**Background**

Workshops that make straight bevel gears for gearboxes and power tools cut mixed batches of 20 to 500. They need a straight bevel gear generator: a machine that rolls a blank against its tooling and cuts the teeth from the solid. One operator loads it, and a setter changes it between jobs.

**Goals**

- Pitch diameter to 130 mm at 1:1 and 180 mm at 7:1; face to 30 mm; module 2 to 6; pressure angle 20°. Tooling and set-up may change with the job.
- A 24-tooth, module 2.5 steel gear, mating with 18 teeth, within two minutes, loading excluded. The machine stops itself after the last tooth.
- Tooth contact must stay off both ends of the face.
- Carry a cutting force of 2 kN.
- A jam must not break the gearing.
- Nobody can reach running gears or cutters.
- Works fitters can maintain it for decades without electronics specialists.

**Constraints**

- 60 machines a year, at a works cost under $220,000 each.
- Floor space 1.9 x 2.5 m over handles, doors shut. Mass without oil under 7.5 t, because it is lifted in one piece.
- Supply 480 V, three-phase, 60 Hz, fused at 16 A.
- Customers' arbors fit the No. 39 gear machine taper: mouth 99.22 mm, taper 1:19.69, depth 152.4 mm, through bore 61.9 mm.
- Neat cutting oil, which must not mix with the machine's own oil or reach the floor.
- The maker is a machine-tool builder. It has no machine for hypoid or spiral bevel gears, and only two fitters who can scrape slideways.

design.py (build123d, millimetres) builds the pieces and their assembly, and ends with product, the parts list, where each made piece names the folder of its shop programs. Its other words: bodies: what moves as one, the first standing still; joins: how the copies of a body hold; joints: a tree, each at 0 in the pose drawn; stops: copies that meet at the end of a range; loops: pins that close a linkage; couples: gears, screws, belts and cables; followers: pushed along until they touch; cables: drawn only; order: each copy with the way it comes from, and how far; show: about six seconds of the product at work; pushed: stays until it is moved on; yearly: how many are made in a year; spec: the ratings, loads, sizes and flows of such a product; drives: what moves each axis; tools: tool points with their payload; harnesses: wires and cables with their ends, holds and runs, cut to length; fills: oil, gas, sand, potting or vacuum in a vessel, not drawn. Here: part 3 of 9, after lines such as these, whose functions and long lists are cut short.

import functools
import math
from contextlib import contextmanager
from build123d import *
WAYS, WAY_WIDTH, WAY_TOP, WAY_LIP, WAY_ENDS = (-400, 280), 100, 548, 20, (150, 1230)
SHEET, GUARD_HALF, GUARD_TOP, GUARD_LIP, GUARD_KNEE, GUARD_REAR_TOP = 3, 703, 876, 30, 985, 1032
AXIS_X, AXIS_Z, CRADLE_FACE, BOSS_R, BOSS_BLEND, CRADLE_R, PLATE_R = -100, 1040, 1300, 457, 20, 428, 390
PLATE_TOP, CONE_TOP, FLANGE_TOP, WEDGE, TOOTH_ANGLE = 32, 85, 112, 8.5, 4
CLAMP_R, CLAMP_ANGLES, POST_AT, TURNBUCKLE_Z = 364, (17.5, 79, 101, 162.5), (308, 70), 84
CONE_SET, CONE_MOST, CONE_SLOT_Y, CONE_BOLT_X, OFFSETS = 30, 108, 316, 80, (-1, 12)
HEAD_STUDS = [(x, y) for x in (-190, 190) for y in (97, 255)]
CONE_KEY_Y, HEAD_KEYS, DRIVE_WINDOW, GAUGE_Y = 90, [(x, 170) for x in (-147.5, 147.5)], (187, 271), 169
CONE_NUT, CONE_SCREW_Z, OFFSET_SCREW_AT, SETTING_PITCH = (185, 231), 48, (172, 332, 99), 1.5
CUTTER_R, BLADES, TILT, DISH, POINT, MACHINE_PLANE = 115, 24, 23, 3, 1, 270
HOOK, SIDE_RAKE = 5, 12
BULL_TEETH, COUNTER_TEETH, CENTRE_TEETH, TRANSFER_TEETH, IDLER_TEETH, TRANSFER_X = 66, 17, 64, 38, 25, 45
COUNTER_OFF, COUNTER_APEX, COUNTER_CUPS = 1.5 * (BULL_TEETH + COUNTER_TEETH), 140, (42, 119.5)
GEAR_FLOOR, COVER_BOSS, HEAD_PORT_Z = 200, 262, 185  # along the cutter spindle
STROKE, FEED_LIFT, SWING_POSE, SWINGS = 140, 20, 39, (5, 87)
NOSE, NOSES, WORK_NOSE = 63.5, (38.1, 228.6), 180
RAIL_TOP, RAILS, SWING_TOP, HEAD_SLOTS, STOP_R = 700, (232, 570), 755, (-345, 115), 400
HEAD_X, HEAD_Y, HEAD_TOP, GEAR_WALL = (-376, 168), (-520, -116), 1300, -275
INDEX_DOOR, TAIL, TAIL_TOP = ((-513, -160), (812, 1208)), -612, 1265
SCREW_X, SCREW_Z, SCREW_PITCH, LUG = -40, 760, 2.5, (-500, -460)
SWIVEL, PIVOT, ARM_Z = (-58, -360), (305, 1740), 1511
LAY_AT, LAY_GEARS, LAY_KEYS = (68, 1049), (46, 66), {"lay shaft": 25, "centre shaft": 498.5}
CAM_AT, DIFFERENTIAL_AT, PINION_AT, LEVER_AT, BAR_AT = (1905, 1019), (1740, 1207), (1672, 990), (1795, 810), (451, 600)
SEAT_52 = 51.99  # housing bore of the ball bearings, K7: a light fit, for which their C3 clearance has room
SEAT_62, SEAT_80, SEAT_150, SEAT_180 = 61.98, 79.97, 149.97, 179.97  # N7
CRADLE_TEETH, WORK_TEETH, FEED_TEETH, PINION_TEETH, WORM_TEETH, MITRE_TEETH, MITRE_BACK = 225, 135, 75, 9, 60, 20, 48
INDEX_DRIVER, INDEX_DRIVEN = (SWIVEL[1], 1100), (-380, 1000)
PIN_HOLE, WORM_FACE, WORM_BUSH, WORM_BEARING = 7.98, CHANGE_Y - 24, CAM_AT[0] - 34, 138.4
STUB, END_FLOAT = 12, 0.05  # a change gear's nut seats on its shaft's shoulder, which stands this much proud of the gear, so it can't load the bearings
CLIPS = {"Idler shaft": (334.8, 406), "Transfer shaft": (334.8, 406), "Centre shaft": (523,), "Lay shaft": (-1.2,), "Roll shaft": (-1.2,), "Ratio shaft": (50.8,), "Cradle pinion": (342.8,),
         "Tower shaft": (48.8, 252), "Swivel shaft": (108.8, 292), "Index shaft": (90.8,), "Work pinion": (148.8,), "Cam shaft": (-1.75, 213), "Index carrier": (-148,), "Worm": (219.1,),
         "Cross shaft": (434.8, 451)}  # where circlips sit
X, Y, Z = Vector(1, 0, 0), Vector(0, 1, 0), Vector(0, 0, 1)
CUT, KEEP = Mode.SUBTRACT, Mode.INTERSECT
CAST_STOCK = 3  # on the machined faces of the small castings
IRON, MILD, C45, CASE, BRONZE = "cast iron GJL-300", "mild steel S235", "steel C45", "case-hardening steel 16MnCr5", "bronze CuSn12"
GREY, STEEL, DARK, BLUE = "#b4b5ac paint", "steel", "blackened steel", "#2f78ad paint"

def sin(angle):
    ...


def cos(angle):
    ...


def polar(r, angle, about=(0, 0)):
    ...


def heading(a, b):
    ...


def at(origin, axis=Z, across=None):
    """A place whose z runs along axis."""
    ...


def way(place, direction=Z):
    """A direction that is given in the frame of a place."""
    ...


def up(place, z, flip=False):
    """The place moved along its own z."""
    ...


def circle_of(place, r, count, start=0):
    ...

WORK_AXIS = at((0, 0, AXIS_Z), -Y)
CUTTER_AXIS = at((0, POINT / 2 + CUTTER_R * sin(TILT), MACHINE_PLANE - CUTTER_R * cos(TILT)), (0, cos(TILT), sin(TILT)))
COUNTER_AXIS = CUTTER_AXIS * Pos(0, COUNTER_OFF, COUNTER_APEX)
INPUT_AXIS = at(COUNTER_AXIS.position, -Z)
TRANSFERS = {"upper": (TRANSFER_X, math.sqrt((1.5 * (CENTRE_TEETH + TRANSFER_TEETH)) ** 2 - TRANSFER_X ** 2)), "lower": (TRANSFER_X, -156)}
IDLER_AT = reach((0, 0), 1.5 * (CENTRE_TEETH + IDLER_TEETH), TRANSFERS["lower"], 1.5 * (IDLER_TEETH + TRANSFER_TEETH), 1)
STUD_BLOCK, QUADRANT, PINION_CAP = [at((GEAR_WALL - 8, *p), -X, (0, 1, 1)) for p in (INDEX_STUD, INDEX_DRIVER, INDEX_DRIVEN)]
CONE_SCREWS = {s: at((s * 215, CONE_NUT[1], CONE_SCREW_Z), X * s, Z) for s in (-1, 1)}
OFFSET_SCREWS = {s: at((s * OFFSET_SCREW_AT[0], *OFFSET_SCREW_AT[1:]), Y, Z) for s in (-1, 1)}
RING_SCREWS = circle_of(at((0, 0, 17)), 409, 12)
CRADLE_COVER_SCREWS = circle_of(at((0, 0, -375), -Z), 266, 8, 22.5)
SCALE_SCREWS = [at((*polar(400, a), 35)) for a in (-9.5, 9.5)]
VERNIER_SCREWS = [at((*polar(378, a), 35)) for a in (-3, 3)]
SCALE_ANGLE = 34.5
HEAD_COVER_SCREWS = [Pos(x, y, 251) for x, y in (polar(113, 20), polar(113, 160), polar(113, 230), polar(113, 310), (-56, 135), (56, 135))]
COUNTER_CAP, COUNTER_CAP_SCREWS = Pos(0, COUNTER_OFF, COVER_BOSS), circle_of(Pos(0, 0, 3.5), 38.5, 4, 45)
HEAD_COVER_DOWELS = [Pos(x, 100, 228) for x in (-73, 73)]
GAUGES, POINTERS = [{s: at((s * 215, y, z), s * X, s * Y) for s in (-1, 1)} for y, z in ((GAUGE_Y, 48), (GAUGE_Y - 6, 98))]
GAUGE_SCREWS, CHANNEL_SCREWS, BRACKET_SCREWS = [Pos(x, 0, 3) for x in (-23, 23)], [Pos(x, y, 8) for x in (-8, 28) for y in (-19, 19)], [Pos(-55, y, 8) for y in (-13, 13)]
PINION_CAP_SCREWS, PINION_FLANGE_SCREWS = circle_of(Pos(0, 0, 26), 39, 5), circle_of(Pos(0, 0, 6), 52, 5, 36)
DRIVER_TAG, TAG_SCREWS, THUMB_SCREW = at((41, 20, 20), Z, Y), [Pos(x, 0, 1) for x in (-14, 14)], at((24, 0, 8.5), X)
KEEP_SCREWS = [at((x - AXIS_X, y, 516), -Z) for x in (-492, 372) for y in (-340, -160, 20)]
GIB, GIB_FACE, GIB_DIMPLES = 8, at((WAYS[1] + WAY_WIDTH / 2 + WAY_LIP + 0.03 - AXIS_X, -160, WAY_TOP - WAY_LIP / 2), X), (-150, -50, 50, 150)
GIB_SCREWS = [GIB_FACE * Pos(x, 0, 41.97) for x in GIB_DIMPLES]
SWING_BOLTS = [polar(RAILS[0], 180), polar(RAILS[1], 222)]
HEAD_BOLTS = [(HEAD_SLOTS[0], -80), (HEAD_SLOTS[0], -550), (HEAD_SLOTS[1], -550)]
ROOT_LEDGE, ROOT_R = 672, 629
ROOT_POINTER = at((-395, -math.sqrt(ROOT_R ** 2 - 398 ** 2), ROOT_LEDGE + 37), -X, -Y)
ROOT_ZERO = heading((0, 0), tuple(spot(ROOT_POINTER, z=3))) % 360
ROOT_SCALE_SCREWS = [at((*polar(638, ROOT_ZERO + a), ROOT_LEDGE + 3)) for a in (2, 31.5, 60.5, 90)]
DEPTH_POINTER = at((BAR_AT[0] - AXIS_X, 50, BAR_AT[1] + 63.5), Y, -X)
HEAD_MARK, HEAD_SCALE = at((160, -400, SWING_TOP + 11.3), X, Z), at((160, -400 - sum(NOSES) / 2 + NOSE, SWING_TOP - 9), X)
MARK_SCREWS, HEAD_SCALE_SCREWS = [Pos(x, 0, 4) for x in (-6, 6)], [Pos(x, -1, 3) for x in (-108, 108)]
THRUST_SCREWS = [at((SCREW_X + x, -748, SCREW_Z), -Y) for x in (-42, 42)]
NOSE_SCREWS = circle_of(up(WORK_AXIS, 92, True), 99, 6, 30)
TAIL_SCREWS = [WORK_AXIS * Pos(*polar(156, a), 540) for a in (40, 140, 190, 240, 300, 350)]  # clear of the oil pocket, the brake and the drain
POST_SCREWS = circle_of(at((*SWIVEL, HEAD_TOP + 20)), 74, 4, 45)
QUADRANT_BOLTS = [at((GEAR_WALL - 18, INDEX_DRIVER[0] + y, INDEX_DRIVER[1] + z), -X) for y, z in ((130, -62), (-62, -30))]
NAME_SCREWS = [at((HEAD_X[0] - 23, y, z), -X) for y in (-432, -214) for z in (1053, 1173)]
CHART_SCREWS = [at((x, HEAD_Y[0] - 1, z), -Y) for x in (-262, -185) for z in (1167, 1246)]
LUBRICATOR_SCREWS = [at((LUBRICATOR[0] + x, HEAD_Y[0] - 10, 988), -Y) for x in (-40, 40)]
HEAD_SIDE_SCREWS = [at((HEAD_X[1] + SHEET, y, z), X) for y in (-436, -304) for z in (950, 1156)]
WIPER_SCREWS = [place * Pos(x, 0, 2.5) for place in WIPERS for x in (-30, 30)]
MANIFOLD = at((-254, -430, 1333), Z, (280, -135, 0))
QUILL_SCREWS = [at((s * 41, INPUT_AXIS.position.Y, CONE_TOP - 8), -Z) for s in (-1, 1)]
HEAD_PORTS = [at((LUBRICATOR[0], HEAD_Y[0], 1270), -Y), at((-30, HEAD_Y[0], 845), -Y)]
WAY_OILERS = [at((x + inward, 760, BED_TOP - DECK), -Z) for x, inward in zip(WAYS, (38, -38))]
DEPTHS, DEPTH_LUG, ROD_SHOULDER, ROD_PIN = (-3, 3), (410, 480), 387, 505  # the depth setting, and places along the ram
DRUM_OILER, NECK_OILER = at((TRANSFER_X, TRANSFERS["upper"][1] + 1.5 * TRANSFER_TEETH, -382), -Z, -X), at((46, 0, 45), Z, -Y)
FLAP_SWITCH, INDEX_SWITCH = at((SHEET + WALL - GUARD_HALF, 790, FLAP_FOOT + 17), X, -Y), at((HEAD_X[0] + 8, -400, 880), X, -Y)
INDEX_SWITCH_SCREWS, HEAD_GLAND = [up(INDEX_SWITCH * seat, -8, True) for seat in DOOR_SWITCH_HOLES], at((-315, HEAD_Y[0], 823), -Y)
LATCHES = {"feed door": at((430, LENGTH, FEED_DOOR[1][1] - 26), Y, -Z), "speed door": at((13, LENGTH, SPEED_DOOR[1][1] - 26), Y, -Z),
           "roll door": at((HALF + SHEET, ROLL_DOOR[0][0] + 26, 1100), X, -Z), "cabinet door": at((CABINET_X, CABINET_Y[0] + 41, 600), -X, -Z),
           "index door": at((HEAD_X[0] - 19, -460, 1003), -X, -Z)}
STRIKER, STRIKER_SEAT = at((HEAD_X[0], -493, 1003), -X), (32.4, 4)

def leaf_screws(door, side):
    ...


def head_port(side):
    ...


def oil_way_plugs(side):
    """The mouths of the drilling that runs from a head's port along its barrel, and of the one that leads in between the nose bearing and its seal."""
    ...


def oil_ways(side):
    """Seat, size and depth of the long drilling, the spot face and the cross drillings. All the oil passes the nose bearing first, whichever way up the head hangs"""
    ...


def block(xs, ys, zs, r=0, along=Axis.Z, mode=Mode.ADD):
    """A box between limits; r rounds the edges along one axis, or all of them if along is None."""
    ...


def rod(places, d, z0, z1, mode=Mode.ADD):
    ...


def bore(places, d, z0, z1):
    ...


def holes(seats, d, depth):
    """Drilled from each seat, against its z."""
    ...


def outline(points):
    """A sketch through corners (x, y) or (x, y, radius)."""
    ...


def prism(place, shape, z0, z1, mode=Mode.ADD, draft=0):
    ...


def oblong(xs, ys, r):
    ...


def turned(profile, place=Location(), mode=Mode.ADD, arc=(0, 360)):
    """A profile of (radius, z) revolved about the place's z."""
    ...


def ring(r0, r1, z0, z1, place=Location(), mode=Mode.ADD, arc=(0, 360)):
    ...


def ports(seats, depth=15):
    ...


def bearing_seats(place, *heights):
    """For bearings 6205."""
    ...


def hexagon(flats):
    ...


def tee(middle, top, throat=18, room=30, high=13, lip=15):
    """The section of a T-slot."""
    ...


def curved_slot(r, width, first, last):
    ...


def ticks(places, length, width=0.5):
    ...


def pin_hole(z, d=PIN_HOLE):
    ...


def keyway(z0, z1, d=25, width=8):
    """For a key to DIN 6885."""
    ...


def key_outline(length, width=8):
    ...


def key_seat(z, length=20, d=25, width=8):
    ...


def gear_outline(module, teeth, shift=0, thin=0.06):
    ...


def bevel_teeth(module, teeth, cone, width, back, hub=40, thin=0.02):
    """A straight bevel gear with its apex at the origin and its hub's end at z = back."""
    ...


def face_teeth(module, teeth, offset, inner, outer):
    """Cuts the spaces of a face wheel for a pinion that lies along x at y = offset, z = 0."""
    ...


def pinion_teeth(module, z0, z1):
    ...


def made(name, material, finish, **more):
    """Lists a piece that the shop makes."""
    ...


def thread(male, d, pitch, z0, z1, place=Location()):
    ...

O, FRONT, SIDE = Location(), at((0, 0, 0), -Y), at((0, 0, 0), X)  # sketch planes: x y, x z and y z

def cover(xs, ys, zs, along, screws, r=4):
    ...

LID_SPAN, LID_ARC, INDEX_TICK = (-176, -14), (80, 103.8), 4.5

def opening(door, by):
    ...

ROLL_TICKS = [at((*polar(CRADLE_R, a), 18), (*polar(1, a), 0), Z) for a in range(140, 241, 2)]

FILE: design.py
@made("Cradle ring", C45, "#8f8d88 steel")
def make_cradle_ring():
    with BuildPart() as piece:
        turned([(PLATE_R + 0.05, 0), (CRADLE_R, 0), (CRADLE_R, 24), (420, PLATE_TOP), (PLATE_R + 0.05, PLATE_TOP)])
        holes(RING_SCREWS, 9, 17)
        bore(RING_SCREWS, 15, 0, 20)
        holes([Rot(0, 0, 180 + s * SCALE_ANGLE) * seat for s in (-1, 1) for seat in SCALE_SCREWS], 4, 14)
        ticks(ROLL_TICKS, 14, 1)
    return piece.part


COVER_BOSSES = [Pos(*p, -360) for p in (*TRANSFERS.values(), IDLER_AT)]
COVER_SEATS = [seat for boss in COVER_BOSSES for seat in (boss, up(boss, -46, True))] + [Pos(0, 0, -360), at((0, 0, -474), -Z)]


def cradle_cover_casting():
    with BuildPart() as piece:
        turned([(22, -360), (242, -360), (242, -355), (254.92, -355), (254.92, -360), (276, -360), (276, -375), (250, -375), (110, -380), (86, -410), (86, -415), (75.01, -415), (75.01, -449),
                (75, -449), (75, -474), (22, -474)])
        rod(COVER_BOSSES, 76, -46, 0)
        rod(DRUM_OILER, 26, -12, 0)
    return piece.part


@made("Cradle cover", IRON, GREY, threads=[thread(True, 150, 2, -450, -474)])
def make_cradle_cover():
    """Closes the drum, runs in the rear bearing and carries the cutters' gearing."""
    with BuildPart() as piece:
        add(cradle_cover_casting())
        holes(COVER_BOSSES, 44, 46)
        holes(COVER_SEATS, SEAT_52, 15)
        holes(CRADLE_COVER_SCREWS, 9, 20)
        ports(DRUM_OILER, 22)  # opens into the upper transfer gear's teeth, which carry the oil round the train
    return piece.part


@made("Cradle spacer", C45, STEEL)
def make_cradle_spacer():
    """Ground to length at assembly: it sets the preload of the cradle's two bearings"""
    with BuildPart() as piece:
        ring(75.1, 84, 0, 7)
    return piece.part


WHEEL_BACK = CRADLE_FACE + 335 - PINION_AT[0]
CRADLE_WHEEL = [(255, WHEEL_BACK), (318, WHEEL_BACK), (318, -10.2), (286, -10.2), (286, -17), (278, -17), (278, WHEEL_BACK + 25), (255, WHEEL_BACK + 25)]


@made("Cradle wheel", CASE, STEEL)
def make_cradle_wheel():
    with BuildPart() as piece:
        turned(CRADLE_WHEEL)
        face_teeth(2.5, CRADLE_TEETH, AXIS_Z - PINION_AT[1], 279, 317)
        bore(circle_of(O, 266, 8, 22.5), 9, WHEEL_BACK, 0)
        bore(circle_of(O, 266, 2), 8.1, WHEEL_BACK, 0)
    return piece.part


def cone_ticks(s):
    return [at((s * (x - 215), 130, PLATE_TOP), Z, Y) for x in range(0, CONE_MOST + 1, 3)]


def plate_holes(s):
    """For the turnbuckle's nut, the cone screw's nut and an eye bolt."""
    return [at((s * x, y, PLATE_TOP)) for x, y in ((-POST_AT[0], POST_AT[1]), CONE_NUT, (-70, 175))]


def keeper_seat(s):
    """In the plate's edge, for the screw whose dog point keeps the turnbuckle's nut"""
    out = Vector(-s * sin(WEDGE), -cos(WEDGE))
    post = Vector(-s * POST_AT[0], POST_AT[1], PLATE_TOP / 2)
    return at(post - out * post.dot(out), out)


def plate_windows(s):
    """For the cutter's drive and the clamp bolts."""
    return [oblong(sorted((-35 * s, (35 + CONE_MOST) * s)), DRIVE_WINDOW, 30), *[curved_slot(CLAMP_R, 20.2, a - TOOTH_ANGLE, a + TOOTH_ANGLE) for a in CLAMP_ANGLES]]


def angle_plate(s):
    """s: the way along x in which the cone distance grows."""
    with BuildPart() as piece:
        ring(30.03, PLATE_R, 0, PLATE_TOP, arc=(WEDGE, 180 - WEDGE))
        for window in plate_windows(s):
            prism(O, window, 0, PLATE_TOP, CUT)
        prism(Pos(0, CONE_KEY_Y), key_outline(160 + 2 * CONE_MOST, 28.06), 22, PLATE_TOP, CUT)
        prism(SIDE, tee(CONE_SLOT_Y, PLATE_TOP, high=12, lip=11), -300, 300, CUT)
        bore(Pos(-84 * s, CONE_KEY_Y), PIN_HOLE, 0, 22)
        for seat, d in zip(plate_holes(s), (20, 16, 16)):
            holes(seat, d, PLATE_TOP)
        holes([Rot(0, 0, 90 + s * (90 - SCALE_ANGLE)) * seat for seat in VERNIER_SCREWS], 4, 14)
        holes(keeper_seat(s), 8, 16)
        ticks(cone_ticks(s), 10)
    return piece.part


@made("Upper angle plate", IRON, "#6b645b cast iron", threads=[thread(False, 16, 2, 0, -PLATE_TOP, plate_holes(1)[2])])
def make_upper_angle_plate():
    return angle_plate(1)


@made("Lower angle plate", IRON, "#6b645b cast iron", threads=[thread(False, 16, 2, 0, -PLATE_TOP, plate_holes(-1)[2])])
def make_lower_angle_plate():
    return angle_plate(-1)


ANGLE_TICKS, VERNIER_TICKS = [Rot(0, 0, a) * Pos(PLATE_R + 3, 0, 35) for a in range(-8, 9)], [Rot(0, 0, a * 5 / 6) * Pos(PLATE_R - 3, 0, 35) for a in range(-3, 4)]
OFFSET_TICKS, POINTER_TICKS = [at((x, 13, 3), Z, Y) for x in range(-6, 7, 2)], [at((0, -31, 3), Z, Y)]


@made("Angle scale", "stainless steel 304", "#d5d8dc steel")
def make_angle_scale():
    with BuildPart() as piece:
        ring(PLATE_R + 0.3, 409, PLATE_TOP, 35, arc=(-11.5, 11.5))
        ticks(ANGLE_TICKS, 8)
        holes(SCALE_SCREWS, 4.5, 3)
    return piece.part


@made("Angle vernier", "stainless steel 304", "#d5d8dc steel")
def make_angle_vernier():
    with BuildPart() as piece:
        ring(370, PLATE_R - 0.3, PLATE_TOP, 35, arc=(-4.5, 4.5))
        ticks(VERNIER_TICKS, 8)
        holes(VERNIER_SCREWS, 4.5, 3)
    return piece.part


CONE_OUTLINE, CHANNEL, CUTTER_RECESS = [(-215, 38, 4), (215, 38, 4), (215, 332, 16), (-215, 332, 16)], oblong((-240, 240), (CONE_NUT[1] - 13, CONE_NUT[1] + 13), 11), oblong((-105, 105), (0, 135), 20)


@made("Cone plate", IRON, "#77736c cast iron")
def make_cone_plate():
    """Slides along the tooth on its angle plate, and sets the cone distance."""
    with BuildPart() as piece:
        prism(O, CONE_OUTLINE, PLATE_TOP, CONE_TOP)
        block((-215, 215), (298, 332), (PLATE_TOP + 24, CONE_TOP), mode=CUT)
        prism(Pos(0, CONE_KEY_Y), key_outline(160, 27.98), PLATE_TOP, PLATE_TOP + 7, CUT)
        for p in HEAD_KEYS:
            prism(at((*p, 0), Z, Y), key_outline(220, 24.98), CONE_TOP - 6, CONE_TOP, CUT)
        block((-53, 53), DRIVE_WINDOW, (0, CONE_TOP), 20, mode=CUT)
        prism(O, CHANNEL, PLATE_TOP, CONE_SCREW_Z + 14, CUT)
        prism(O, CUTTER_RECESS, 50, CONE_TOP, CUT)
        bore([Pos(*p) for p in HEAD_STUDS], 16, 0, CONE_TOP)
        bore([at((s * CONE_BOLT_X, CONE_SLOT_Y, 0)) for s in (-1, 1)], 17, 0, CONE_TOP)
        for s in (-1, 1):
            holes([GAUGES[s] * seat for seat in GAUGE_SCREWS], 4, 14)
            holes([CONE_SCREWS[s] * seat for seat in CHANNEL_SCREWS] + [OFFSET_SCREWS[s] * seat for seat in BRACKET_SCREWS], 6, 20)
    return piece.part


def channel_plate(hole):
    with BuildPart() as piece:
        block((-15, 35), (-26, 26), (0, 8), 3)
        holes(CHANNEL_SCREWS, 6.6, 8)
        if hole:
            bore(O, 10.2, 0, 8)
    return piece.part

@made("Channel cover", C45, DARK)
def make_channel_cover():
    return channel_plate(False)


@made("Cone screw plate", C45, DARK)
def make_cone_screw_plate():
    return channel_plate(True)


@made("Offset bracket", C45, DARK)
def make_offset_bracket():
    with BuildPart() as piece:
        prism(O, [(-65, -22, 3), (-40, -22, 10), (15, -14, 10), (15, 14, 10), (-40, 22, 10), (-65, 22, 3)], 0, 8)
        holes(BRACKET_SCREWS, 6.6, 8)
        bore(O, 10.2, 0, 8)
    return piece.part


def setting_screw(length):
    """Its collar and its dial lie either side of a plate"""
    with BuildPart() as piece:
        turned([(0, -length), (4.8, -length), (6, 1.2 - length), (6, -9), (4.85, -9), (4.85, -6), (10, -6), (10, -0.05), (4.99, -0.05), (4.99, 27), (4, 28), (0, 28)])
        pin_hole(21, 3.98)
    return piece.part


@made("Cone screw", C45, STEEL, threads=[thread(True, 12, SETTING_PITCH, -153, -9)])
def make_cone_screw():
    return setting_screw(153)


@made("Offset screw", C45, STEEL, threads=[thread(True, 12, SETTING_PITCH, -60, -9)])
def make_offset_screw():
    return setting_screw(60)


SETTING_TICKS = [Rot(0, 0, a) * Pos(14, 0, 14) for a in range(0, 360, 12)]  # 0.05 mm each


@made("Setting dial", C45, STEEL)
def make_setting_dial():
    with BuildPart() as piece:
        rod(O, 30, 8.05, 14)
        prism(O, hexagon(17), 14, 28)
        ticks(SETTING_TICKS, 3)
        bore(O, 10, 8, 28)
        pin_hole(21, 3.98)
    return piece.part


@made("Cone nut", BRONZE, "bronze", threads=[thread(False, 12, SETTING_PITCH, -12, 12, at((0, 0, CONE_SCREW_Z), X))])
def make_cone_nut():
    with BuildPart() as piece:
        turned([(0, 6), (7, 6), (8.015, 7), (8.015, PLATE_TOP), (12, PLATE_TOP), (12, CONE_SCREW_Z + 11), (11, CONE_SCREW_Z + 12), (0, CONE_SCREW_Z + 12)])
        bore(at((0, 0, CONE_SCREW_Z), X), 12, -13, 13)
    return piece.part


@made("Offset scale", "stainless steel 304", STEEL)
def make_offset_scale():
    with BuildPart() as piece:
        block((-34, 34), (-9, 16), (0, 3), 2)
        ticks(OFFSET_TICKS, 8)
        holes(GAUGE_SCREWS, 4.5, 3)
    return piece.part


@made("Offset pointer", "stainless steel 304", STEEL)
def make_offset_pointer():
    with BuildPart() as piece:
        block((-7, 7), (-33.7, 9), (0, 3), 2)
        ticks(POINTER_TICKS, 8)
        bore(O, 4.5, 0, 3)
    return piece.part


GEAR_LOBE = [(-104, 58), (104, 58), (56, 178, 40), (-56, 178, 40)]
HEAD_BORES = [(up(CUTTER_AXIS, -60, True), 2 * CUTTER_R + 16, 92), (up(CUTTER_AXIS, 245), 210, 245 - GEAR_FLOOR), (up(CUTTER_AXIS, GEAR_FLOOR), 68, GEAR_FLOOR - 32),
              (up(CUTTER_AXIS, GEAR_FLOOR), SEAT_80, GEAR_FLOOR - 165), (up(CUTTER_AXIS, 32, True), SEAT_80, 28),
              (up(COUNTER_AXIS, 105), 55, 117), (up(COUNTER_AXIS, 105), SEAT_62, 105 - COUNTER_CUPS[0]), (up(COUNTER_AXIS, 105), 66, 46),  # stepped, so that it meets the sole only inside the quill's bore
              (at((0, INPUT_AXIS.position.Y, CONE_TOP), -Z), 64, 27)]  # mouth, diameter, depth
HEAD_SLOT = OFFSETS[1] - OFFSETS[0] + 16.2, 16.2
HEAD_BARREL, HEAD_FLARE, HEAD_RIB_TOP = [(0, 29), (78, 29), (90, 152, 25), (122, 182, 16)], 14, 200  # the barrel's flanks run on to the foot, spread by this angle


def cutter_head_casting():
    with BuildPart() as piece:
        section = [*HEAD_BARREL, (122, HEAD_RIB_TOP), (0, HEAD_RIB_TOP)]
        turned(section, CUTTER_AXIS, arc=(180 + HEAD_FLARE, 360 - HEAD_FLARE))
        for s in (-1, 1):
            side = CUTTER_AXIS * Rot(0, 0, 90 - s * (90 + HEAD_FLARE))
            extrude(side * Rot(90, 0, 0) * outline(section), 200, dir=way(side, Y * s))
        prism(CUTTER_AXIS, [(0, 0), polar(200, 90 - HEAD_FLARE), polar(200, 90 + HEAD_FLARE)], HEAD_BARREL[0][1], HEAD_RIB_TOP)
        block((-300, 300), (0, 400), (-50, FLANGE_TOP), mode=CUT)
        block((-215, 215), (48, 296), (CONE_TOP, FLANGE_TOP), 14)
        fillet([e for e in piece.edges().filter_by_position(Axis.Z, FLANGE_TOP - 0.01, FLANGE_TOP + 0.01) if 80 < abs(e.center().X) < 180], 12)
        turned([(0, HEAD_RIB_TOP), (122, HEAD_RIB_TOP), (122, 248), (0, 248)], CUTTER_AXIS * Rot(0, 0, 90))
        prism(CUTTER_AXIS, GEAR_LOBE, 178, 248)
        block((-300, 300), (0, 400), (0, CONE_TOP), mode=CUT)
        for s in (-1, 1):
            turned([(0, -42), (24, -42), (17, 0, 2), (0, 0)], head_port(s))
        turned([(0, 20), (31, 20), (31, GEAR_FLOOR + CAST_STOCK), (102, GEAR_FLOOR + CAST_STOCK, 5), (102, 250), (0, 250)], CUTTER_AXIS, CUT)
        for xs, end in (((-52, 52), 170), ((-90, -52), 228), ((52, 90), 228)):  # the pedestal is cored from below
            prism(SIDE, [(130, CONE_TOP), (130, 130, 10), (end, 130 + (end - 130) * sin(TILT), 10), (end, CONE_TOP)], *xs, CUT)
    return piece.part


@made("Cutter head", IRON, GREY, threads=[thread(False, 12, SETTING_PITCH, -36, -75, place) for place in OFFSET_SCREWS.values()])
def make_cutter_head():
    """Slides across the tooth on its cone plate, and holds the spindle at the fixed tilt."""
    with BuildPart() as piece:
        add(cutter_head_casting())
        bore(CUTTER_AXIS, 400, 245, 250)
        for seat in HEAD_BORES:
            holes(*seat)
        for s, (x, _) in zip((-1, 1), HEAD_KEYS):
            block((x - 12.53, x + 12.53), (40, 300), (CONE_TOP, CONE_TOP + 9), mode=CUT)
            ports(head_port(s), 16)
            for drilling in oil_ways(s):
                holes(*drilling)
            holes(oil_way_plugs(s), 8, 11.5)
            holes(OFFSET_SCREWS[s], 12, 78)
            holes(POINTERS[s], 4, 10)
        for x, y in HEAD_STUDS:
            prism(at((x, y - sum(OFFSETS) / 2, 0), Z, Y), key_outline(*HEAD_SLOT), CONE_TOP, FLANGE_TOP, CUT)
        holes(QUILL_SCREWS, 6, 26)
        holes([CUTTER_AXIS * seat for seat in HEAD_COVER_SCREWS], 6, 26)
        bore([CUTTER_AXIS * seat for seat in HEAD_COVER_DOWELS], PIN_HOLE, -3, 30)
    return piece.part


def head_cover_casting():
    with BuildPart() as piece:
        turned([(0, 245 - CAST_STOCK), (122.1, 245 - CAST_STOCK), (121.6, 258, 4), (0, 258)])
        prism(O, GEAR_LOBE, 245 - CAST_STOCK, 258, draft=1.5)
        turned([(0, -5), (48.5, -5), (47, CAST_STOCK, 2), (0, CAST_STOCK)], COUNTER_CAP)
    return piece.part


@made("Head cover", IRON, GREY)
def make_head_cover():
    with BuildPart() as piece:
        add(head_cover_casting())
        bore(O, 400, 240, 245)
        bore(COUNTER_CAP, 100, 0, CAST_STOCK)
        holes(COUNTER_CAP, SEAT_62, 20)
        holes([COUNTER_CAP * seat for seat in COUNTER_CAP_SCREWS], 6, 16)
        bore(HEAD_COVER_DOWELS, 8.02, 0, 31)
        holes(HEAD_COVER_SCREWS, 6.6, 10)
        bore(HEAD_COVER_SCREWS, 11, 0, 10)
    return piece.part


@made("Countershaft cap", IRON, GREY)
def make_countershaft_cap():
    """Its spigot is faced at assembly to set the countershaft's bearings. It is low, to pass over the swinging base."""
    with BuildPart() as piece:
        cup = COUNTER_APEX + COUNTER_CUPS[1] - COVER_BOSS
        turned([(0, 0), (27, 0), (27, cup), (30.9, cup), (30.9, 0), (47, 0), (47, 7.5), (45, 9.5), (0, 9.5)])
        holes(COUNTER_CAP_SCREWS, 6.6, 4)
        bore(COUNTER_CAP_SCREWS, 11, 0, 6)
    return piece.part


QUILL_SEAT = INPUT_AXIS.position.Z - CONE_TOP


@made("Input quill", C45, STEEL)
def make_input_quill():
    with BuildPart() as piece:
        prism(O, [(56.5, 0, 9), (0, 41, 33), (-56.5, 0, 9), (0, -41, 33)], QUILL_SEAT, QUILL_SEAT + 8)
        rod(O, 63.96, QUILL_SEAT - 3, 113)
        turned([(0, 0), (29, 0), (29, 42), (22, 42), (22, 113), (0, 113)], mode=CUT)
        bearing_seats(O, 42, 98)
        holes([INPUT_AXIS.inverse() * seat for seat in QUILL_SCREWS], 6.6, 8)
    return piece.part


CUTTER_JOURNAL = 40.03  # n5, for the shocks of the cut


@made("Cutter spindle", CASE, STEEL, threads=[thread(True, 35, 1.5, 228, 241), thread(False, 12, 1.75, -9, 28)])
def make_cutter_spindle():
    with BuildPart() as piece:
        r = CUTTER_JOURNAL / 2
        turned([(0, -9), (19, -9), (19.99, -8), (19.99, -1.2), (50, -1.2), (50, 29), (26, 29), (26, 40.25), (r, 40.25), (r, 62), (19, 64), (19, 161), (r, 163), (r, 184),
                (19.99, 184), (19.99, 225), (16.35, 225), (16.35, 228), (17.5, 228), (17.5, 239.8), (16.3, 241), (0, 241)])
        key_seat(206, 32, 40, 12)
        bore(O, 12, -9, 32)
        bore(at((35, 0, 0)), PIN_HOLE, -2, 23)
    return piece.part


def cutter(hand):
    """Each blade is dished, raked, and relieved behind its edges."""
    with BuildPart() as piece:
        ring(20, 84, -10.2, -1.2)
        def section(angle, relief):
            tip, dish = CUTTER_R - 3 * relief, 23 * sin(DISH)
            corners = [(80, -dish - 0.1), (tip - 23, -dish - relief), (tip, -relief), (tip, -relief - 0.7), (94, -10), (80, -10)]
            behind = lambda r, z: (CUTTER_R - r) * sin(HOOK) / cos(HOOK) - z * sin(SIDE_RAKE) / cos(SIDE_RAKE)
            return Rot(0, 0, hand * angle) * Wire.make_polygon([(r, -hand * behind(r, z), z) for r, z in corners])
        blade = Solid.make_loft([section(2.5, 0), section(-2.5, 0.5)], True)
        add([Rot(0, 0, 360 * k / BLADES) * blade for k in range(BLADES)])
        bore(at((35, 0, 0)), 8.1, -11, 0)
    return piece.part


@made("Upper cutter", "high-speed steel M2", STEEL)
def make_upper_cutter():
    return cutter(-1)


@made("Lower cutter", "high-speed steel M2", STEEL)
def make_lower_cutter():
    return cutter(1)


@made("Cutter washer", C45, DARK)
def make_cutter_washer():
    with BuildPart() as piece:
        ring(6.75, 30, 0, 7)
    return piece.part


@made("Bull gear", CASE, STEEL)
def make_bull_gear():
    with BuildPart() as piece:
        prism(O, gear_outline(3, BULL_TEETH), 17, 47)
        turned([(0, 0), (26, 0), (26, 17, 3), (30, 17), (30, 20), (0, 20)])
        bore(O, 72, 42.25, 47)
        bore(O, 40, 0, 43)
        keyway(0, 43, 40, 12)
    return piece.part


@made("Countershaft", CASE, STEEL)
def make_countershaft():
    """Its pinion runs between two taper roller bearings, face to face"""
    with BuildPart() as piece:
        (low, high), r = COUNTER_CUPS, 15.006
        first, last = low + COUNTER_BEARING_T, high - COUNTER_BEARING_T
        turned([(0, 16), (11.5, 16), (12.48, 17), (12.48, low), (14.3, low), (r, low + 1), (r, first), (18.5, first), (18.5, last), (r, last), (r, high - 2), (14, high - 1), (0, high - 1)])
        prism(O, gear_outline(3, COUNTER_TEETH), 61, 94)
        pin_hole(33)
    return piece.part


def bevel(module, teeth, cone, width, back, hole=25, hub=40):
    with BuildPart() as piece:
        bevel_teeth(module, teeth, cone, width, back - 1, hub)
        rod(O, 33, back - 1, back)
        bore(O, hole, 0, back)
        pin_hole(back - 9)
    return piece.part


@made("Head bevel", CASE, STEEL)
def make_head_bevel():
    return bevel(2.5, MITRE_TEETH, (90 + TILT) / 2, 9, 42)


def stub_end(z, shoulder=-0.5):
    """An M20 x 1.5 end with its relief, for a gear that reaches to z."""
    return [(8.85, z + shoulder), (8.85, z + 2.5), (10, z + 2.5), (10, z + STUB - 1.2), (8.8, z + STUB)]


def shaft(z0, z1, tight, pins=(), keys=(), clips=(), nut=False, pinion=None, long_key=None):
    """A ground 25 mm shaft, k6 at the seats that are tight, with cross holes, key seats, circlip grooves, an end for a change gear nut, or a pinion cut on its first end."""
    with BuildPart() as piece:
        turned([(0, z0), *([(12.48, z0)] if pinion else [(11.5, z0), (12.48, z0 + 1)]),
                *([(12.48, z1 - 0.5), (12.1, z1 + END_FLOAT), *stub_end(z1, END_FLOAT), (0, z1 + STUB)] if nut else [(12.48, z1 - 1.5), (11.5, z1 - 0.5), (0, z1 - 0.5)])])
        for first, last in tight:
            rod(O, 25.012, max(first, z0 + 3), min(last, z1 - 3.5))
        if pinion:
            pinion_teeth(*pinion, z0)
        for z in pins:
            pin_hole(z)
        for z in keys:
            key_seat(z)
        if long_key:
            key_seat(long_key, 45)
        for z in clips:
            ring(11.95, 13, z - 0.05, z + 1.25, mode=CUT)
    return piece.part


def stub(z):
    return [thread(True, 20, 1.5, z + 2, z + STUB)]


def journals(*starts):
    return [(z, z + 15) for z in starts]


@made("Input shaft", C45, STEEL)
def make_input_shaft():
    return shaft(16, 134, journals(42, 98), pins=(33, 123))


@made("Transfer shaft", C45, STEEL)
def make_transfer_shaft():
    return shaft(305, 411, journals(360, 391), pins=(316,), keys=(348,), clips=CLIPS["Transfer shaft"])


@made("Idler shaft", C45, STEEL)
def make_idler_shaft():
    """Turns one cutter's drive round, so that the blades of both pass the work the same way."""
    return shaft(331, 411, journals(360, 391), keys=(348,), clips=CLIPS["Idler shaft"])


@made("Centre shaft", C45, STEEL)
def make_centre_shaft():
    """Brings the cutters' drive into the cradle along its axis."""
    return shaft(312, 529.5, journals(360, 459), pins=(323,), long_key=LAY_KEYS["centre shaft"], clips=CLIPS["Centre shaft"])


@made("Centre gear", CASE, STEEL)
def make_centre_gear():
    with BuildPart() as piece:
        prism(O, gear_outline(3, CENTRE_TEETH), 22, 44)
        turned([(0, 0), (20, 0), (20, 22, 3), (25, 22), (25, 44), (16.5, 44, 1), (16.5, 46), (0, 46)])
        bore(O, 25, 0, 46)
        pin_hole(9)
    return piece.part


def change_gear(module, teeth):
    with BuildPart() as piece:
        prism(O, gear_outline(module, teeth), 1, 23)
        rod(O, 33, 0, 24)
        bore(O, 25, 0, 24)
        keyway(0, 24)
    return piece.part


@made("Transfer gear", CASE, STEEL)
def make_transfer_gear():
    return change_gear(3, TRANSFER_TEETH)


def swivel_nut():
    with BuildPart() as piece:
        turned([(0, 2), (9, 2), (9.98, 3), (9.98, PLATE_TOP + 0.1), (16, PLATE_TOP + 0.1), (16, 60), (20, 64), (20, 103), (18, 105), (0, 105)])
        ring(7.2, 11, PLATE_TOP / 2 - 3, PLATE_TOP / 2 + 3, mode=CUT)  # for the keeper screw
        bore(at((0, 0, TURNBUCKLE_Z), Y), 18, -25, 25)
    return piece.part


@made("Right hand nut", BRONZE, "bronze", threads=[thread(False, 18, 1.5, -18, 18, at((0, 0, TURNBUCKLE_Z), Y))])
def make_right_hand_nut():
    return swivel_nut()


@made("Left hand nut", BRONZE, "bronze", threads=[thread(False, 18, 1.5, -18, 18, at((0, 0, TURNBUCKLE_Z), Y))])
def make_left_hand_nut():
    return swivel_nut()


@made("Turnbuckle screw", C45, STEEL, threads=[thread(True, 18, 1.5, 20, 118), thread(True, 18, 1.5, -118, -20)])
def make_turnbuckle_screw():
    """Spreads the two angle plates to the tooth angle."""
    with BuildPart() as piece:
        for flip in (False, True):
            turned([(0, 12), (7.85, 12), (7.85, 20), (9, 20), (9, 116.8), (7.8, 118), (0, 118)], up(O, 0, flip))
        prism(O, hexagon(24), -12, 12)
    return piece.part


# ---- Sliding base, swinging base and work head


SLIDE_WAYS = [x - AXIS_X for x in WAYS]
WAY_OIL_GROOVES, OIL_GROOVE = [at((oiler.position.X - AXIS_X, -270, WAY_TOP), -Z, Y) for oiler in WAY_OILERS], (560, 6)
WAY_GAP, RAIL_HALVES = (SLIDE_WAYS[0] - 70.03, SLIDE_WAYS[1] + 70.5 + GIB), (34, 50)
KING_PIN, KING_Z, STOP_SLOT, STOP_FLOOR = 80, (600, 628), (STOP_R, 16.2, 270 + SWINGS[0], 270 + SWINGS[1]), 676


def sliding_base_casting():
    with BuildPart() as piece:
        left, right = SLIDE_WAYS
        rod(O, 1290, 622, 672)
        block((left - 112, right + 112), (-370, 50), (WAY_TOP - WAY_LIP, 672), 10)
        block((left - 50, right + 50), (-600, 0), (WAY_TOP, 640), 8)
        for r, half in zip(RAILS, RAIL_HALVES):
            ring(r - half, r + half, 670, RAIL_TOP)
        ring(STOP_R - 35, STOP_R + 35, 670, RAIL_TOP - 6)
        block((left - 112, 700), (-700, 50), (500, 800), mode=KEEP)
        block(WAY_GAP, (-700, 60), (500, WAY_TOP), mode=CUT)
        for xs in ((left + 60, 25), (55, right - 60)):  # cored from below
            block(xs, (-520, -230), (500, 640), 25, mode=CUT)
        for x, out in zip(SLIDE_WAYS, (-1, 1)):  # and from the sides, over the ways
            for ys in ((-340, -180), (-150, -45)):
                block((x - out * 30, x + out * 112), ys, (585, 622), 12, Axis.X, CUT)
        block((228, right - 60), (-200, 20), (500, 640), 25, mode=CUT)
        bore(O, 2 * (RAILS[0] - RAIL_HALVES[0]), KING_Z[0] - 4, 800)
        rod(O, 216, WAY_TOP + 8, KING_Z[0])
        rod(O, KING_PIN - 0.04, *KING_Z)
        block((right + 100, BAR_AT[0] - AXIS_X + 35), (-20, 50), (565, 630), 8)
    return piece.part


@made("Sliding base", IRON, GREY)
def make_sliding_base():
    """Feeds the work to depth, and withdraws it for indexing and loading."""
    with BuildPart() as piece:
        add(sliding_base_casting())
        for r in RAILS:
            turned(tee(r, RAIL_TOP), mode=CUT)
        prism(O, curved_slot(*STOP_SLOT), STOP_FLOOR, RAIL_TOP, CUT)
        for groove in WAY_OIL_GROOVES:
            prism(groove, key_outline(*OIL_GROOVE), -2, 0, CUT)
        holes(at((BAR_AT[0] - AXIS_X, 50, BAR_AT[1]), Y), 20.25, DEPTH_LUG[1] - DEPTH_LUG[0])
        holes(KEEP_SCREWS, 8, 30)
        holes(WIPER_SCREWS, 4, 12)
        holes(ROOT_SCALE_SCREWS + [up(DEPTH_POINTER, 3)], 4, 14)
        bore(GIB_SCREWS, 8, GIB - 42, 0)
    return piece.part


KEEP_PLATE, KEEP_PLAY, KEEP_GROOVE = 12, 0.06, (17, 23)


@made("Keep plate", C45, STEEL)
def make_keep_plate():
    """Holds the sliding base down on its way. The land under the way's lip is ground lower than the one that is screwed to the base."""
    with BuildPart() as piece:
        block((-18, 40), (-205, 205), (0, KEEP_PLATE), 3)
        block((KEEP_GROOVE[0], 40), (-205, 205), (KEEP_PLATE - KEEP_PLAY, KEEP_PLATE), mode=CUT)
        block(KEEP_GROOVE, (-205, 205), (KEEP_PLATE - 1, KEEP_PLATE), mode=CUT)
        bore([at((0, y, 0)) for y in (-180, 0, 180)], 9, 0, KEEP_PLATE)
    return piece.part


@made("Gib", BRONZE, "bronze")
def make_gib():
    """Four screws set it to the right way, and their dog points carry it along"""
    with BuildPart() as piece:
        block((-205, 205), (-9.9, 9.9), (0, GIB))
        holes([Pos(x, 0, GIB) for x in GIB_DIMPLES], 5.6, 3.5)
    return piece.part


DEPTH_TICKS = [Rot(0, 0, 360 * k / 50) * Pos(26, 0, 6) for k in range(50)]  # 0.05 mm each


@made("Depth dial", C45, STEEL, threads=[thread(False, 20, SCREW_PITCH, 0, 20)])
def make_depth_dial():
    """Sets the sliding base along the ram's rod, for the depth of cut and for sharpened cutters. A nut clamps the base's lug against it"""
    with BuildPart() as piece:
        rod(O, 58, 0, 6)
        prism(O, hexagon(30), 6, 20)
        ticks(DEPTH_TICKS, 6.5)
        bore(O, 20, 0, 20)
    return piece.part


HEAD_RIB, SCREW_AXIS = (-211, -156), at((SCREW_X, 0, SCREW_Z), -Y)
CUTTER_BAY, SWING_NECK = -230, Rot(0, 0, -42)  # on the cradle's side the base stands back and its neck aside, to let the lower cutter head roll in at small root angles
NECK_HALF, NECK_RISER, NECK_RELIEF = 60, (-185, -130), ((-172, 0), (-182, 0))  # the sole is cast back round the neck, where the mill cannot go


def swinging_base_casting():
    with BuildPart() as piece:
        rear, front = LUG[0] - (NOSES[1] - NOSE), LUG[1] + NOSE - NOSES[0]
        prism(O, [(-395, 30, 10), (-190, 30, 20), (-136, -50, 20), (-34, -142, 20), (-20, CUTTER_BAY, 40), (168, CUTTER_BAY, 45), (168, -740, 40), (-395, -740, 40)], RAIL_TOP, 735)
        rod(at((*SWING_BOLTS[1], 0)), 64, RAIL_TOP, 735)
        block((-430, -390), (SWING_BOLTS[1][1] - 30, SWING_BOLTS[1][1] + 30), (RAIL_TOP, 735))
        block(*NECK_RELIEF, (RAIL_TOP, RAIL_TOP + 4), mode=CUT)
        rod(O, 200, KING_Z[0], 645)
        prism(SWING_NECK, oblong((-NECK_HALF, NECK_HALF), (NECK_RISER[0], 0), 15), 606, 645)
        prism(SWING_NECK, oblong((-NECK_HALF, NECK_HALF), NECK_RISER, 15), 640, 710)
        for x, end in zip(HEAD_SLOTS, (5, CUTTER_BAY - 50)):
            block((x - 45, x + 45), (-725, end), (730, SWING_TOP))
        block(HEAD_RIB, (-735, -35), (730, 775))
        block((SCREW_X - 52, SCREW_X + 52), (-740, rear), (730, 782))
        block((SCREW_X - 25, SCREW_X + 25), (front, front + 30), (730, 748))
    return piece.part


HUB_PLUGS = [Pos(0, 0, 645), *circle_of(Pos(0, 0, 645), 32, 4, 45)]  # they close the king pin's oil hole and four holes for jacking the base off it


@made("Swinging base", IRON, GREY)
def make_swinging_base():
    """Turns about the machine centre to the root angle."""
    with BuildPart() as piece:
        add(swinging_base_casting())
        bore(O, KING_PIN, KING_Z[0], KING_Z[1] + 2)
        holes(HUB_PLUGS, 8, 15)
        for x in HEAD_SLOTS:
            prism(FRONT, tee(x, SWING_TOP), -50, 750, CUT)
        bore(SCREW_AXIS, 22, 660, 745)
        bore(SCREW_AXIS, 34, 728, 745)
        holes(THRUST_SCREWS, 6, 26)
        holes([up(ROOT_POINTER, 3)] + [HEAD_SCALE * seat for seat in HEAD_SCALE_SCREWS], 4, 14)
        bore([at((*p, 0)) for p in SWING_BOLTS], 17, RAIL_TOP, 740)
        bore(at((0, -STOP_R, 0)), 16, RAIL_TOP, 735)
    return piece.part


@made("Head screw", C45, STEEL, threads=[thread(True, 20, SCREW_PITCH, 430, 668)])
def make_head_screw():
    """Sets the mounting distance."""
    with BuildPart() as piece:
        turned([(0, 430), (8.2, 430), (10, 431.8), (10, 674), (10.98, 675), (10.98, 728.05), (16, 728.05), (16, 739.95), (9.98, 739.95), (9.98, 770), (0, 770)])
        block((-7, 7), (-7, 7), (770, 786))
        pin_hole(760)
    return piece.part


@made("Thrust plate", C45, DARK)
def make_thrust_plate():
    with BuildPart() as piece:
        block((SCREW_X - 52, SCREW_X + 52), (-748, -740), (SCREW_Z - 22, SCREW_Z + 22), 4, Axis.Y)
        bore(at((SCREW_X, 0, SCREW_Z), -Y), 20.5, 740, 748)
        holes(THRUST_SCREWS, 6.6, 8)
    return piece.part


DIAL_TICKS = [Rot(0, 0, 360 * k / 25) * Pos(29, 0, 6) for k in range(25)]  # 0.1 mm each


@made("Head dial", C45, STEEL)
def make_head_dial():
    with BuildPart() as piece:
        turned([(10, 0), (32, 0), (32, 6), (20, 6), (20, 19), (19, 20), (10, 20)])
        ticks(DIAL_TICKS, 6.5)
        pin_hole(11.9)
    return piece.part


ROOT_TICKS = [Rot(0, 0, ROOT_ZERO + a) * Pos(ROOT_R - 2.5, 0, ROOT_LEDGE + 3) for a in range(SWINGS[0], SWINGS[1] + 1)]
HEAD_TICKS = [at((sum(NOSES) / 2 - INDEX_TICK - nose, 6, 3), Z, Y) for nose in range(35, 231, 5)]


@made("Root angle scale", "stainless steel 304", "#d5d8dc steel")
def make_root_angle_scale():
    with BuildPart() as piece:
        ring(ROOT_R - 7, ROOT_R + 16, ROOT_LEDGE, ROOT_LEDGE + 3, arc=(ROOT_ZERO + 1, ROOT_ZERO + 91))
        ticks(ROOT_TICKS, 11)
        holes(ROOT_SCALE_SCREWS, 4.5, 3)
    return piece.part


@made("Head scale", "stainless steel 304", "#d5d8dc steel")
def make_head_scale():
    """From the spindle's nose to the machine centre; the screw's dial reads between its ticks"""
    with BuildPart() as piece:
        block((-116, 116), (-9, 9), (0, 3), 2)
        ticks(HEAD_TICKS, 8)
        holes(HEAD_SCALE_SCREWS, 4.5, 3)
    return piece.part


INDEX_BOSSES = [at((GEAR_WALL - 31, *p), -X) for p in (INDEX_DRIVER, INDEX_DRIVEN)]
INDEX_SEATS, RIB_GAP = INDEX_BOSSES + [up(boss, -156, True) for boss in INDEX_BOSSES], ((HEAD_RIB[0] - 0.03, HEAD_RIB[1] + 0.03), 776)
SPINDLE_SEATS = [(up(WORK_AXIS, 98, True), SEAT_180, 56), (up(WORK_AXIS, -HEAD_Y[0]), 292, 24)]
HEAD_SHOULDER = 1240  # over the work wheel; the crown stands on it and runs round the swivel post
HEAD_CROWN = [(HEAD_X[0], HEAD_Y[0], 18), (-138, HEAD_Y[0], 20), (-113, -478, 20), (60, -478, 118), (60, HEAD_Y[1], 40), (HEAD_X[0], HEAD_Y[1], 18)]
HEAD_CORNER = at((HEAD_X[1] - 20, HEAD_Y[1] - 38, 0), (*polar(1, 19), 0), (*polar(1, 109), 0))  # bevelled to pass the cutter heads' clamp nuts at the smallest root angles
NOSE_BOSS = [(0, 98), (111, 98), (116, 116, 14), (132, 116), (132, 139), (114, 175), (0, 175)]
QUADRANT_PAD = [(-228, 1135, 15), (-375, 1180, 40), (-445, 1110, 30), (-440, 930, 40), (-330, 930, 30), (-208, 1025, 20)]


def work_head_casting():
    with BuildPart() as piece:
        prism(O, HEAD_CROWN, HEAD_SHOULDER - 18, HEAD_TOP)
        fillet(piece.faces().sort_by(Axis.Z)[-1].edges(), 17)
        body = extrude(up(FRONT, -HEAD_Y[1]) * outline([(HEAD_X[0], 700), (HEAD_X[1], 700), (HEAD_X[1], HEAD_SHOULDER, 66), (HEAD_X[0], HEAD_SHOULDER)]), HEAD_Y[1] - HEAD_Y[0], dir=-Y, mode=Mode.PRIVATE).solid()
        add(body.fillet(18, [e for face in body.faces().filter_by(Axis.Y) for e in face.edges()]))
        block(HEAD_X, HEAD_Y, (700, 785), mode=CUT)
        prism(HEAD_CORNER, oblong((-90, 90), (700, HEAD_TOP), 5), 0, 50, CUT)
        block((-388, -135), (-578, -52), (SWING_TOP, 790), 14)
        block((-300, -130), (-116, -40), (750, 800), mode=CUT)
        block((72, 160), (-578, -195), (SWING_TOP, 790), 14)
        block((SCREW_X - 22, SCREW_X + 22), LUG, (738, 790))
        (x0, x1), inside = opening((HEAD_X, HEAD_Y), 24)
        prism(FRONT, [(GEAR_WALL + 20, 807, 20), (x1, 807, 20), (x1, HEAD_SHOULDER - 22, 44), (GEAR_WALL + 20, HEAD_SHOULDER - 22)], -inside[1], -inside[0], CUT)
        prism(HEAD_CORNER, oblong((-58, 22), (800, 1192), 5), -24, -5)
        for left, floor in ((GEAR_WALL + 20, HEAD_SHOULDER - 22), (x0, 1226)):  # the crown is hollow, and holds oil over the gear room
            prism(O, [(left, inside[0], 20), (-152, inside[0], 10), (-127, -454, 20), (36, -454, 94), (36, inside[1], 20), (left, inside[1], 20)], floor, HEAD_TOP - 22, CUT)
        block((x0, GEAR_WALL), inside, (812, 1204), 20, Axis.X, CUT)
        turned(NOSE_BOSS, WORK_AXIS)
        block((HEAD_X[0], GEAR_WALL), *opening(INDEX_DOOR, 24), 22, Axis.X, CUT)
        prism(INDEX_SWITCH, oblong((-22, 22), (16, 75), 6), 8, 33)  # post of the door's interlock
        prism(SIDE, QUADRANT_PAD, GEAR_WALL - 8, GEAR_WALL)
        block((GEAR_WALL - 6, GEAR_WALL), (-328, -316), (812, 1204))
        block((GEAR_WALL - 6, GEAR_WALL), (-230, inside[1]), (1056, 1070))
        rod(INDEX_BOSSES, 64, -23, 0)
        rod(INDEX_BOSSES, 70, -156, -23)
        holes(INDEX_BOSSES, 44, 156)
        for seat in SPINDLE_SEATS:
            holes(*seat)
        bore(WORK_AXIS, 164, 90, 180)
        bore(WORK_AXIS, 296, 470, -inside[0])
        bore(at((*SWIVEL, HEAD_TOP)), 110, -30, 0)
        block((x1 - 1, HEAD_X[1]), (-420, -320), (966, 1140), 25, Axis.X, CUT)  # for boring and fitting the inner bearings
    return piece.part

@made("Work head", IRON, GREY, threads=[thread(False, 20, SCREW_PITCH, -LUG[1], -LUG[0], SCREW_AXIS)])
def make_work_head():
    with BuildPart() as piece:
        add(work_head_casting())
        holes(INDEX_SEATS, SEAT_52, 15)
        block(RIB_GAP[0], (-600, 0), (750, RIB_GAP[1]), mode=CUT)
        bore(SCREW_AXIS, 20, 450, 510)
        bore([at((*p, 0)) for p in HEAD_BOLTS], 17, 750, 790)
        holes(STRIKER, *STRIKER_SEAT)
        holes(STRIKER, 4, 14)
        holes(NOSE_SCREWS + LUBRICATOR_SCREWS + INDEX_SWITCH_SCREWS, 6, 26)
        holes(HEAD_GLAND, 16, 14)
        holes(HEAD_GLAND, 12, 44)
        holes(TAIL_SCREWS, 8, 38)
        holes(HEAD_SIDE_SCREWS, 8, 21)
        holes(QUADRANT_BOLTS, 10, 32)
        holes([PINION_CAP * seat for seat in PINION_CAP_SCREWS], 6, 45)
        holes([PINION_CAP * seat for seat in PINION_FLANGE_SCREWS], 4, 16)
        holes(POST_SCREWS, 12, 46)
        holes(leaf_screws("index door", -1) + CHART_SCREWS + [HEAD_MARK * seat for seat in MARK_SCREWS], 4, 14)
        ports(HEAD_PORTS + [MANIFOLD * Pos(-40, 0, HEAD_TOP - MANIFOLD.position.Z)], 26)
    return piece.part


@made("Head side cover", MILD, GREY)
def make_head_side_cover():
    return cover((HEAD_X[1], HEAD_X[1] + SHEET), (-450, -290), (936, 1170), Axis.X, HEAD_SIDE_SCREWS, 12)


DOOR_FACE = HEAD_X[0] - 19


def index_door_casting():
    with BuildPart() as piece:
        (y0, y1), zs, rim = *INDEX_DOOR, HEAD_X[0] + CAST_STOCK
        prism(SIDE, oblong((y0, y1 + CAST_STOCK), zs, 14), DOOR_FACE, rim, draft=1.5)
        fillet(piece.faces().sort_by(Axis.X)[0].edges(), 3)
        prism(at((rim, 0, 0), -X, Z), oblong(*opening(INDEX_DOOR, 12)[::-1], 8), 0, rim - DOOR_FACE - 7, CUT, 3)
        fillet(piece.faces().filter_by(Axis.X).sort_by(Axis.X)[1].edges(), 3)
    return piece.part


@made("Index door", IRON, GREY)
def make_index_door():
    with BuildPart() as piece:
        add(index_door_casting())
        block((DOOR_FACE, HEAD_X[0]), (HEAD_Y[0], INDEX_DOOR[0][1]), (SWING_TOP, HEAD_TOP), mode=KEEP)
        holes(LATCHES["index door"], 16.25, 7)
        holes(leaf_screws("index door", 1) + NAME_SCREWS, 4, 16)
    return piece.part


@made("Name plate", "aluminium 6061-T6", "#b3202c paint")
def make_name_plate():
    with BuildPart() as piece:
        x = HEAD_X[0] - 19
        block((x - 6, x), (-447, -199), (1038, 1188), 12, Axis.X)
        block((x - 6, x - 4), (-441, -205), (1044, 1182), 7, Axis.X, CUT)
        for ys, zs in (((-420, -328), (1068, 1106)), ((-292, -246), (1072, 1090))):  # fields for stamping
            block((x - 5, x - 4), ys, zs)
        holes(NAME_SCREWS, 4.5, 4)
    return piece.part


@made("Oil chart", "aluminium 5052-H32", "#c9c2bd aluminium")
def make_oil_chart():
    with BuildPart() as piece:
        block((-268, -179), (HEAD_Y[0] - 1, HEAD_Y[0]), (1161, 1252), 3, Axis.Y)
        holes(CHART_SCREWS, 4.5, 1)
    return piece.part


@made("Striker", MILD, GREY)
def make_striker():
    with BuildPart() as piece:
        ring(2.25, 16, -4, 0)
    return piece.part


QUADRANT_ARM = (QUADRANT.inverse() * STUD_BLOCK).position + X * 22
BLOCK_SLOT = at(QUADRANT_ARM + Z * 10, X)


def quadrant_slots():
    bolts = [tuple((QUADRANT.inverse() * seat).position)[:2] for seat in QUADRANT_BOLTS]
    return [curved_slot(math.hypot(*bolt), 10.5, heading((0, 0), bolt) - 4, heading((0, 0), bolt) + 4) for bolt in bolts]


@made("Index quadrant", C45, STEEL)
def make_index_quadrant():
    """Swings the stud of the index gears into mesh."""
    with BuildPart() as piece:
        inner, outer = QUADRANT_ARM.X, QUADRANT_ARM.X + 24
        hub = [(-42, 42, 41), (inner, 42, 8)]
        prism(O, [*hub, (inner, 160, 12), (78, 148, 14), (68, 114, 6), (outer, 114, 7), (outer, -42, 41), (-78, -42, 14), (-88, -7, 12), (-42, -7, 7)], 0, 10)
        prism(O, [*hub, (inner, 106, 3), (outer, 106, 3), (outer, -42, 41), (-42, -42, 41)], 10, 20)
        prism(BLOCK_SLOT, key_outline(32, 12), 0, 24, CUT)
        bore(O, 64.05, 0, 20)
        for slot in quadrant_slots():
            prism(O, slot, 0, 10, CUT)
        holes([DRIVER_TAG * seat for seat in TAG_SCREWS], 4, 12)
    return piece.part


@made("Driver tag", "aluminium 5052-H32", "aluminium")
def make_driver_tag():
    with BuildPart() as piece:
        block((-19, 19), (-5, 5), (0, 1), 1)
        holes(TAG_SCREWS, 4.5, 1)
    return piece.part


@made("Pinion cap", IRON, "#8f8e88 cast iron")
def make_pinion_cap():
    with BuildPart() as piece:
        turned([(32.03, 0), (58, 0), (58, 6), (46, 6), (46, 31.5), (45.5, 32), (22, 32), (22, 23.05), (32.03, 23.05)])
        holes(PINION_CAP_SCREWS, 6.6, 26)
        bore(PINION_CAP_SCREWS, 11, 0, 6)
        holes(PINION_FLANGE_SCREWS, 4.5, 6)
    return piece.part


@made("Stud block", C45, STEEL)
def make_stud_block():
    with BuildPart() as piece:
        block((-22, 22), (-22, 22), (0, 20), 2)
        bore(O, 8, 0, 20)
        holes(at((22, 0, 10), X), 10, 16)
    return piece.part


STUD_LENGTH = 69.2


@made("Gear stud", CASE, STEEL)
def make_gear_stud():
    with BuildPart() as piece:
        turned([(4.25, 0), (10, 0), (10, 1.5), (6.98, 1.5), (6.98, STUD_LENGTH), (4.25, STUD_LENGTH)])
    return piece.part
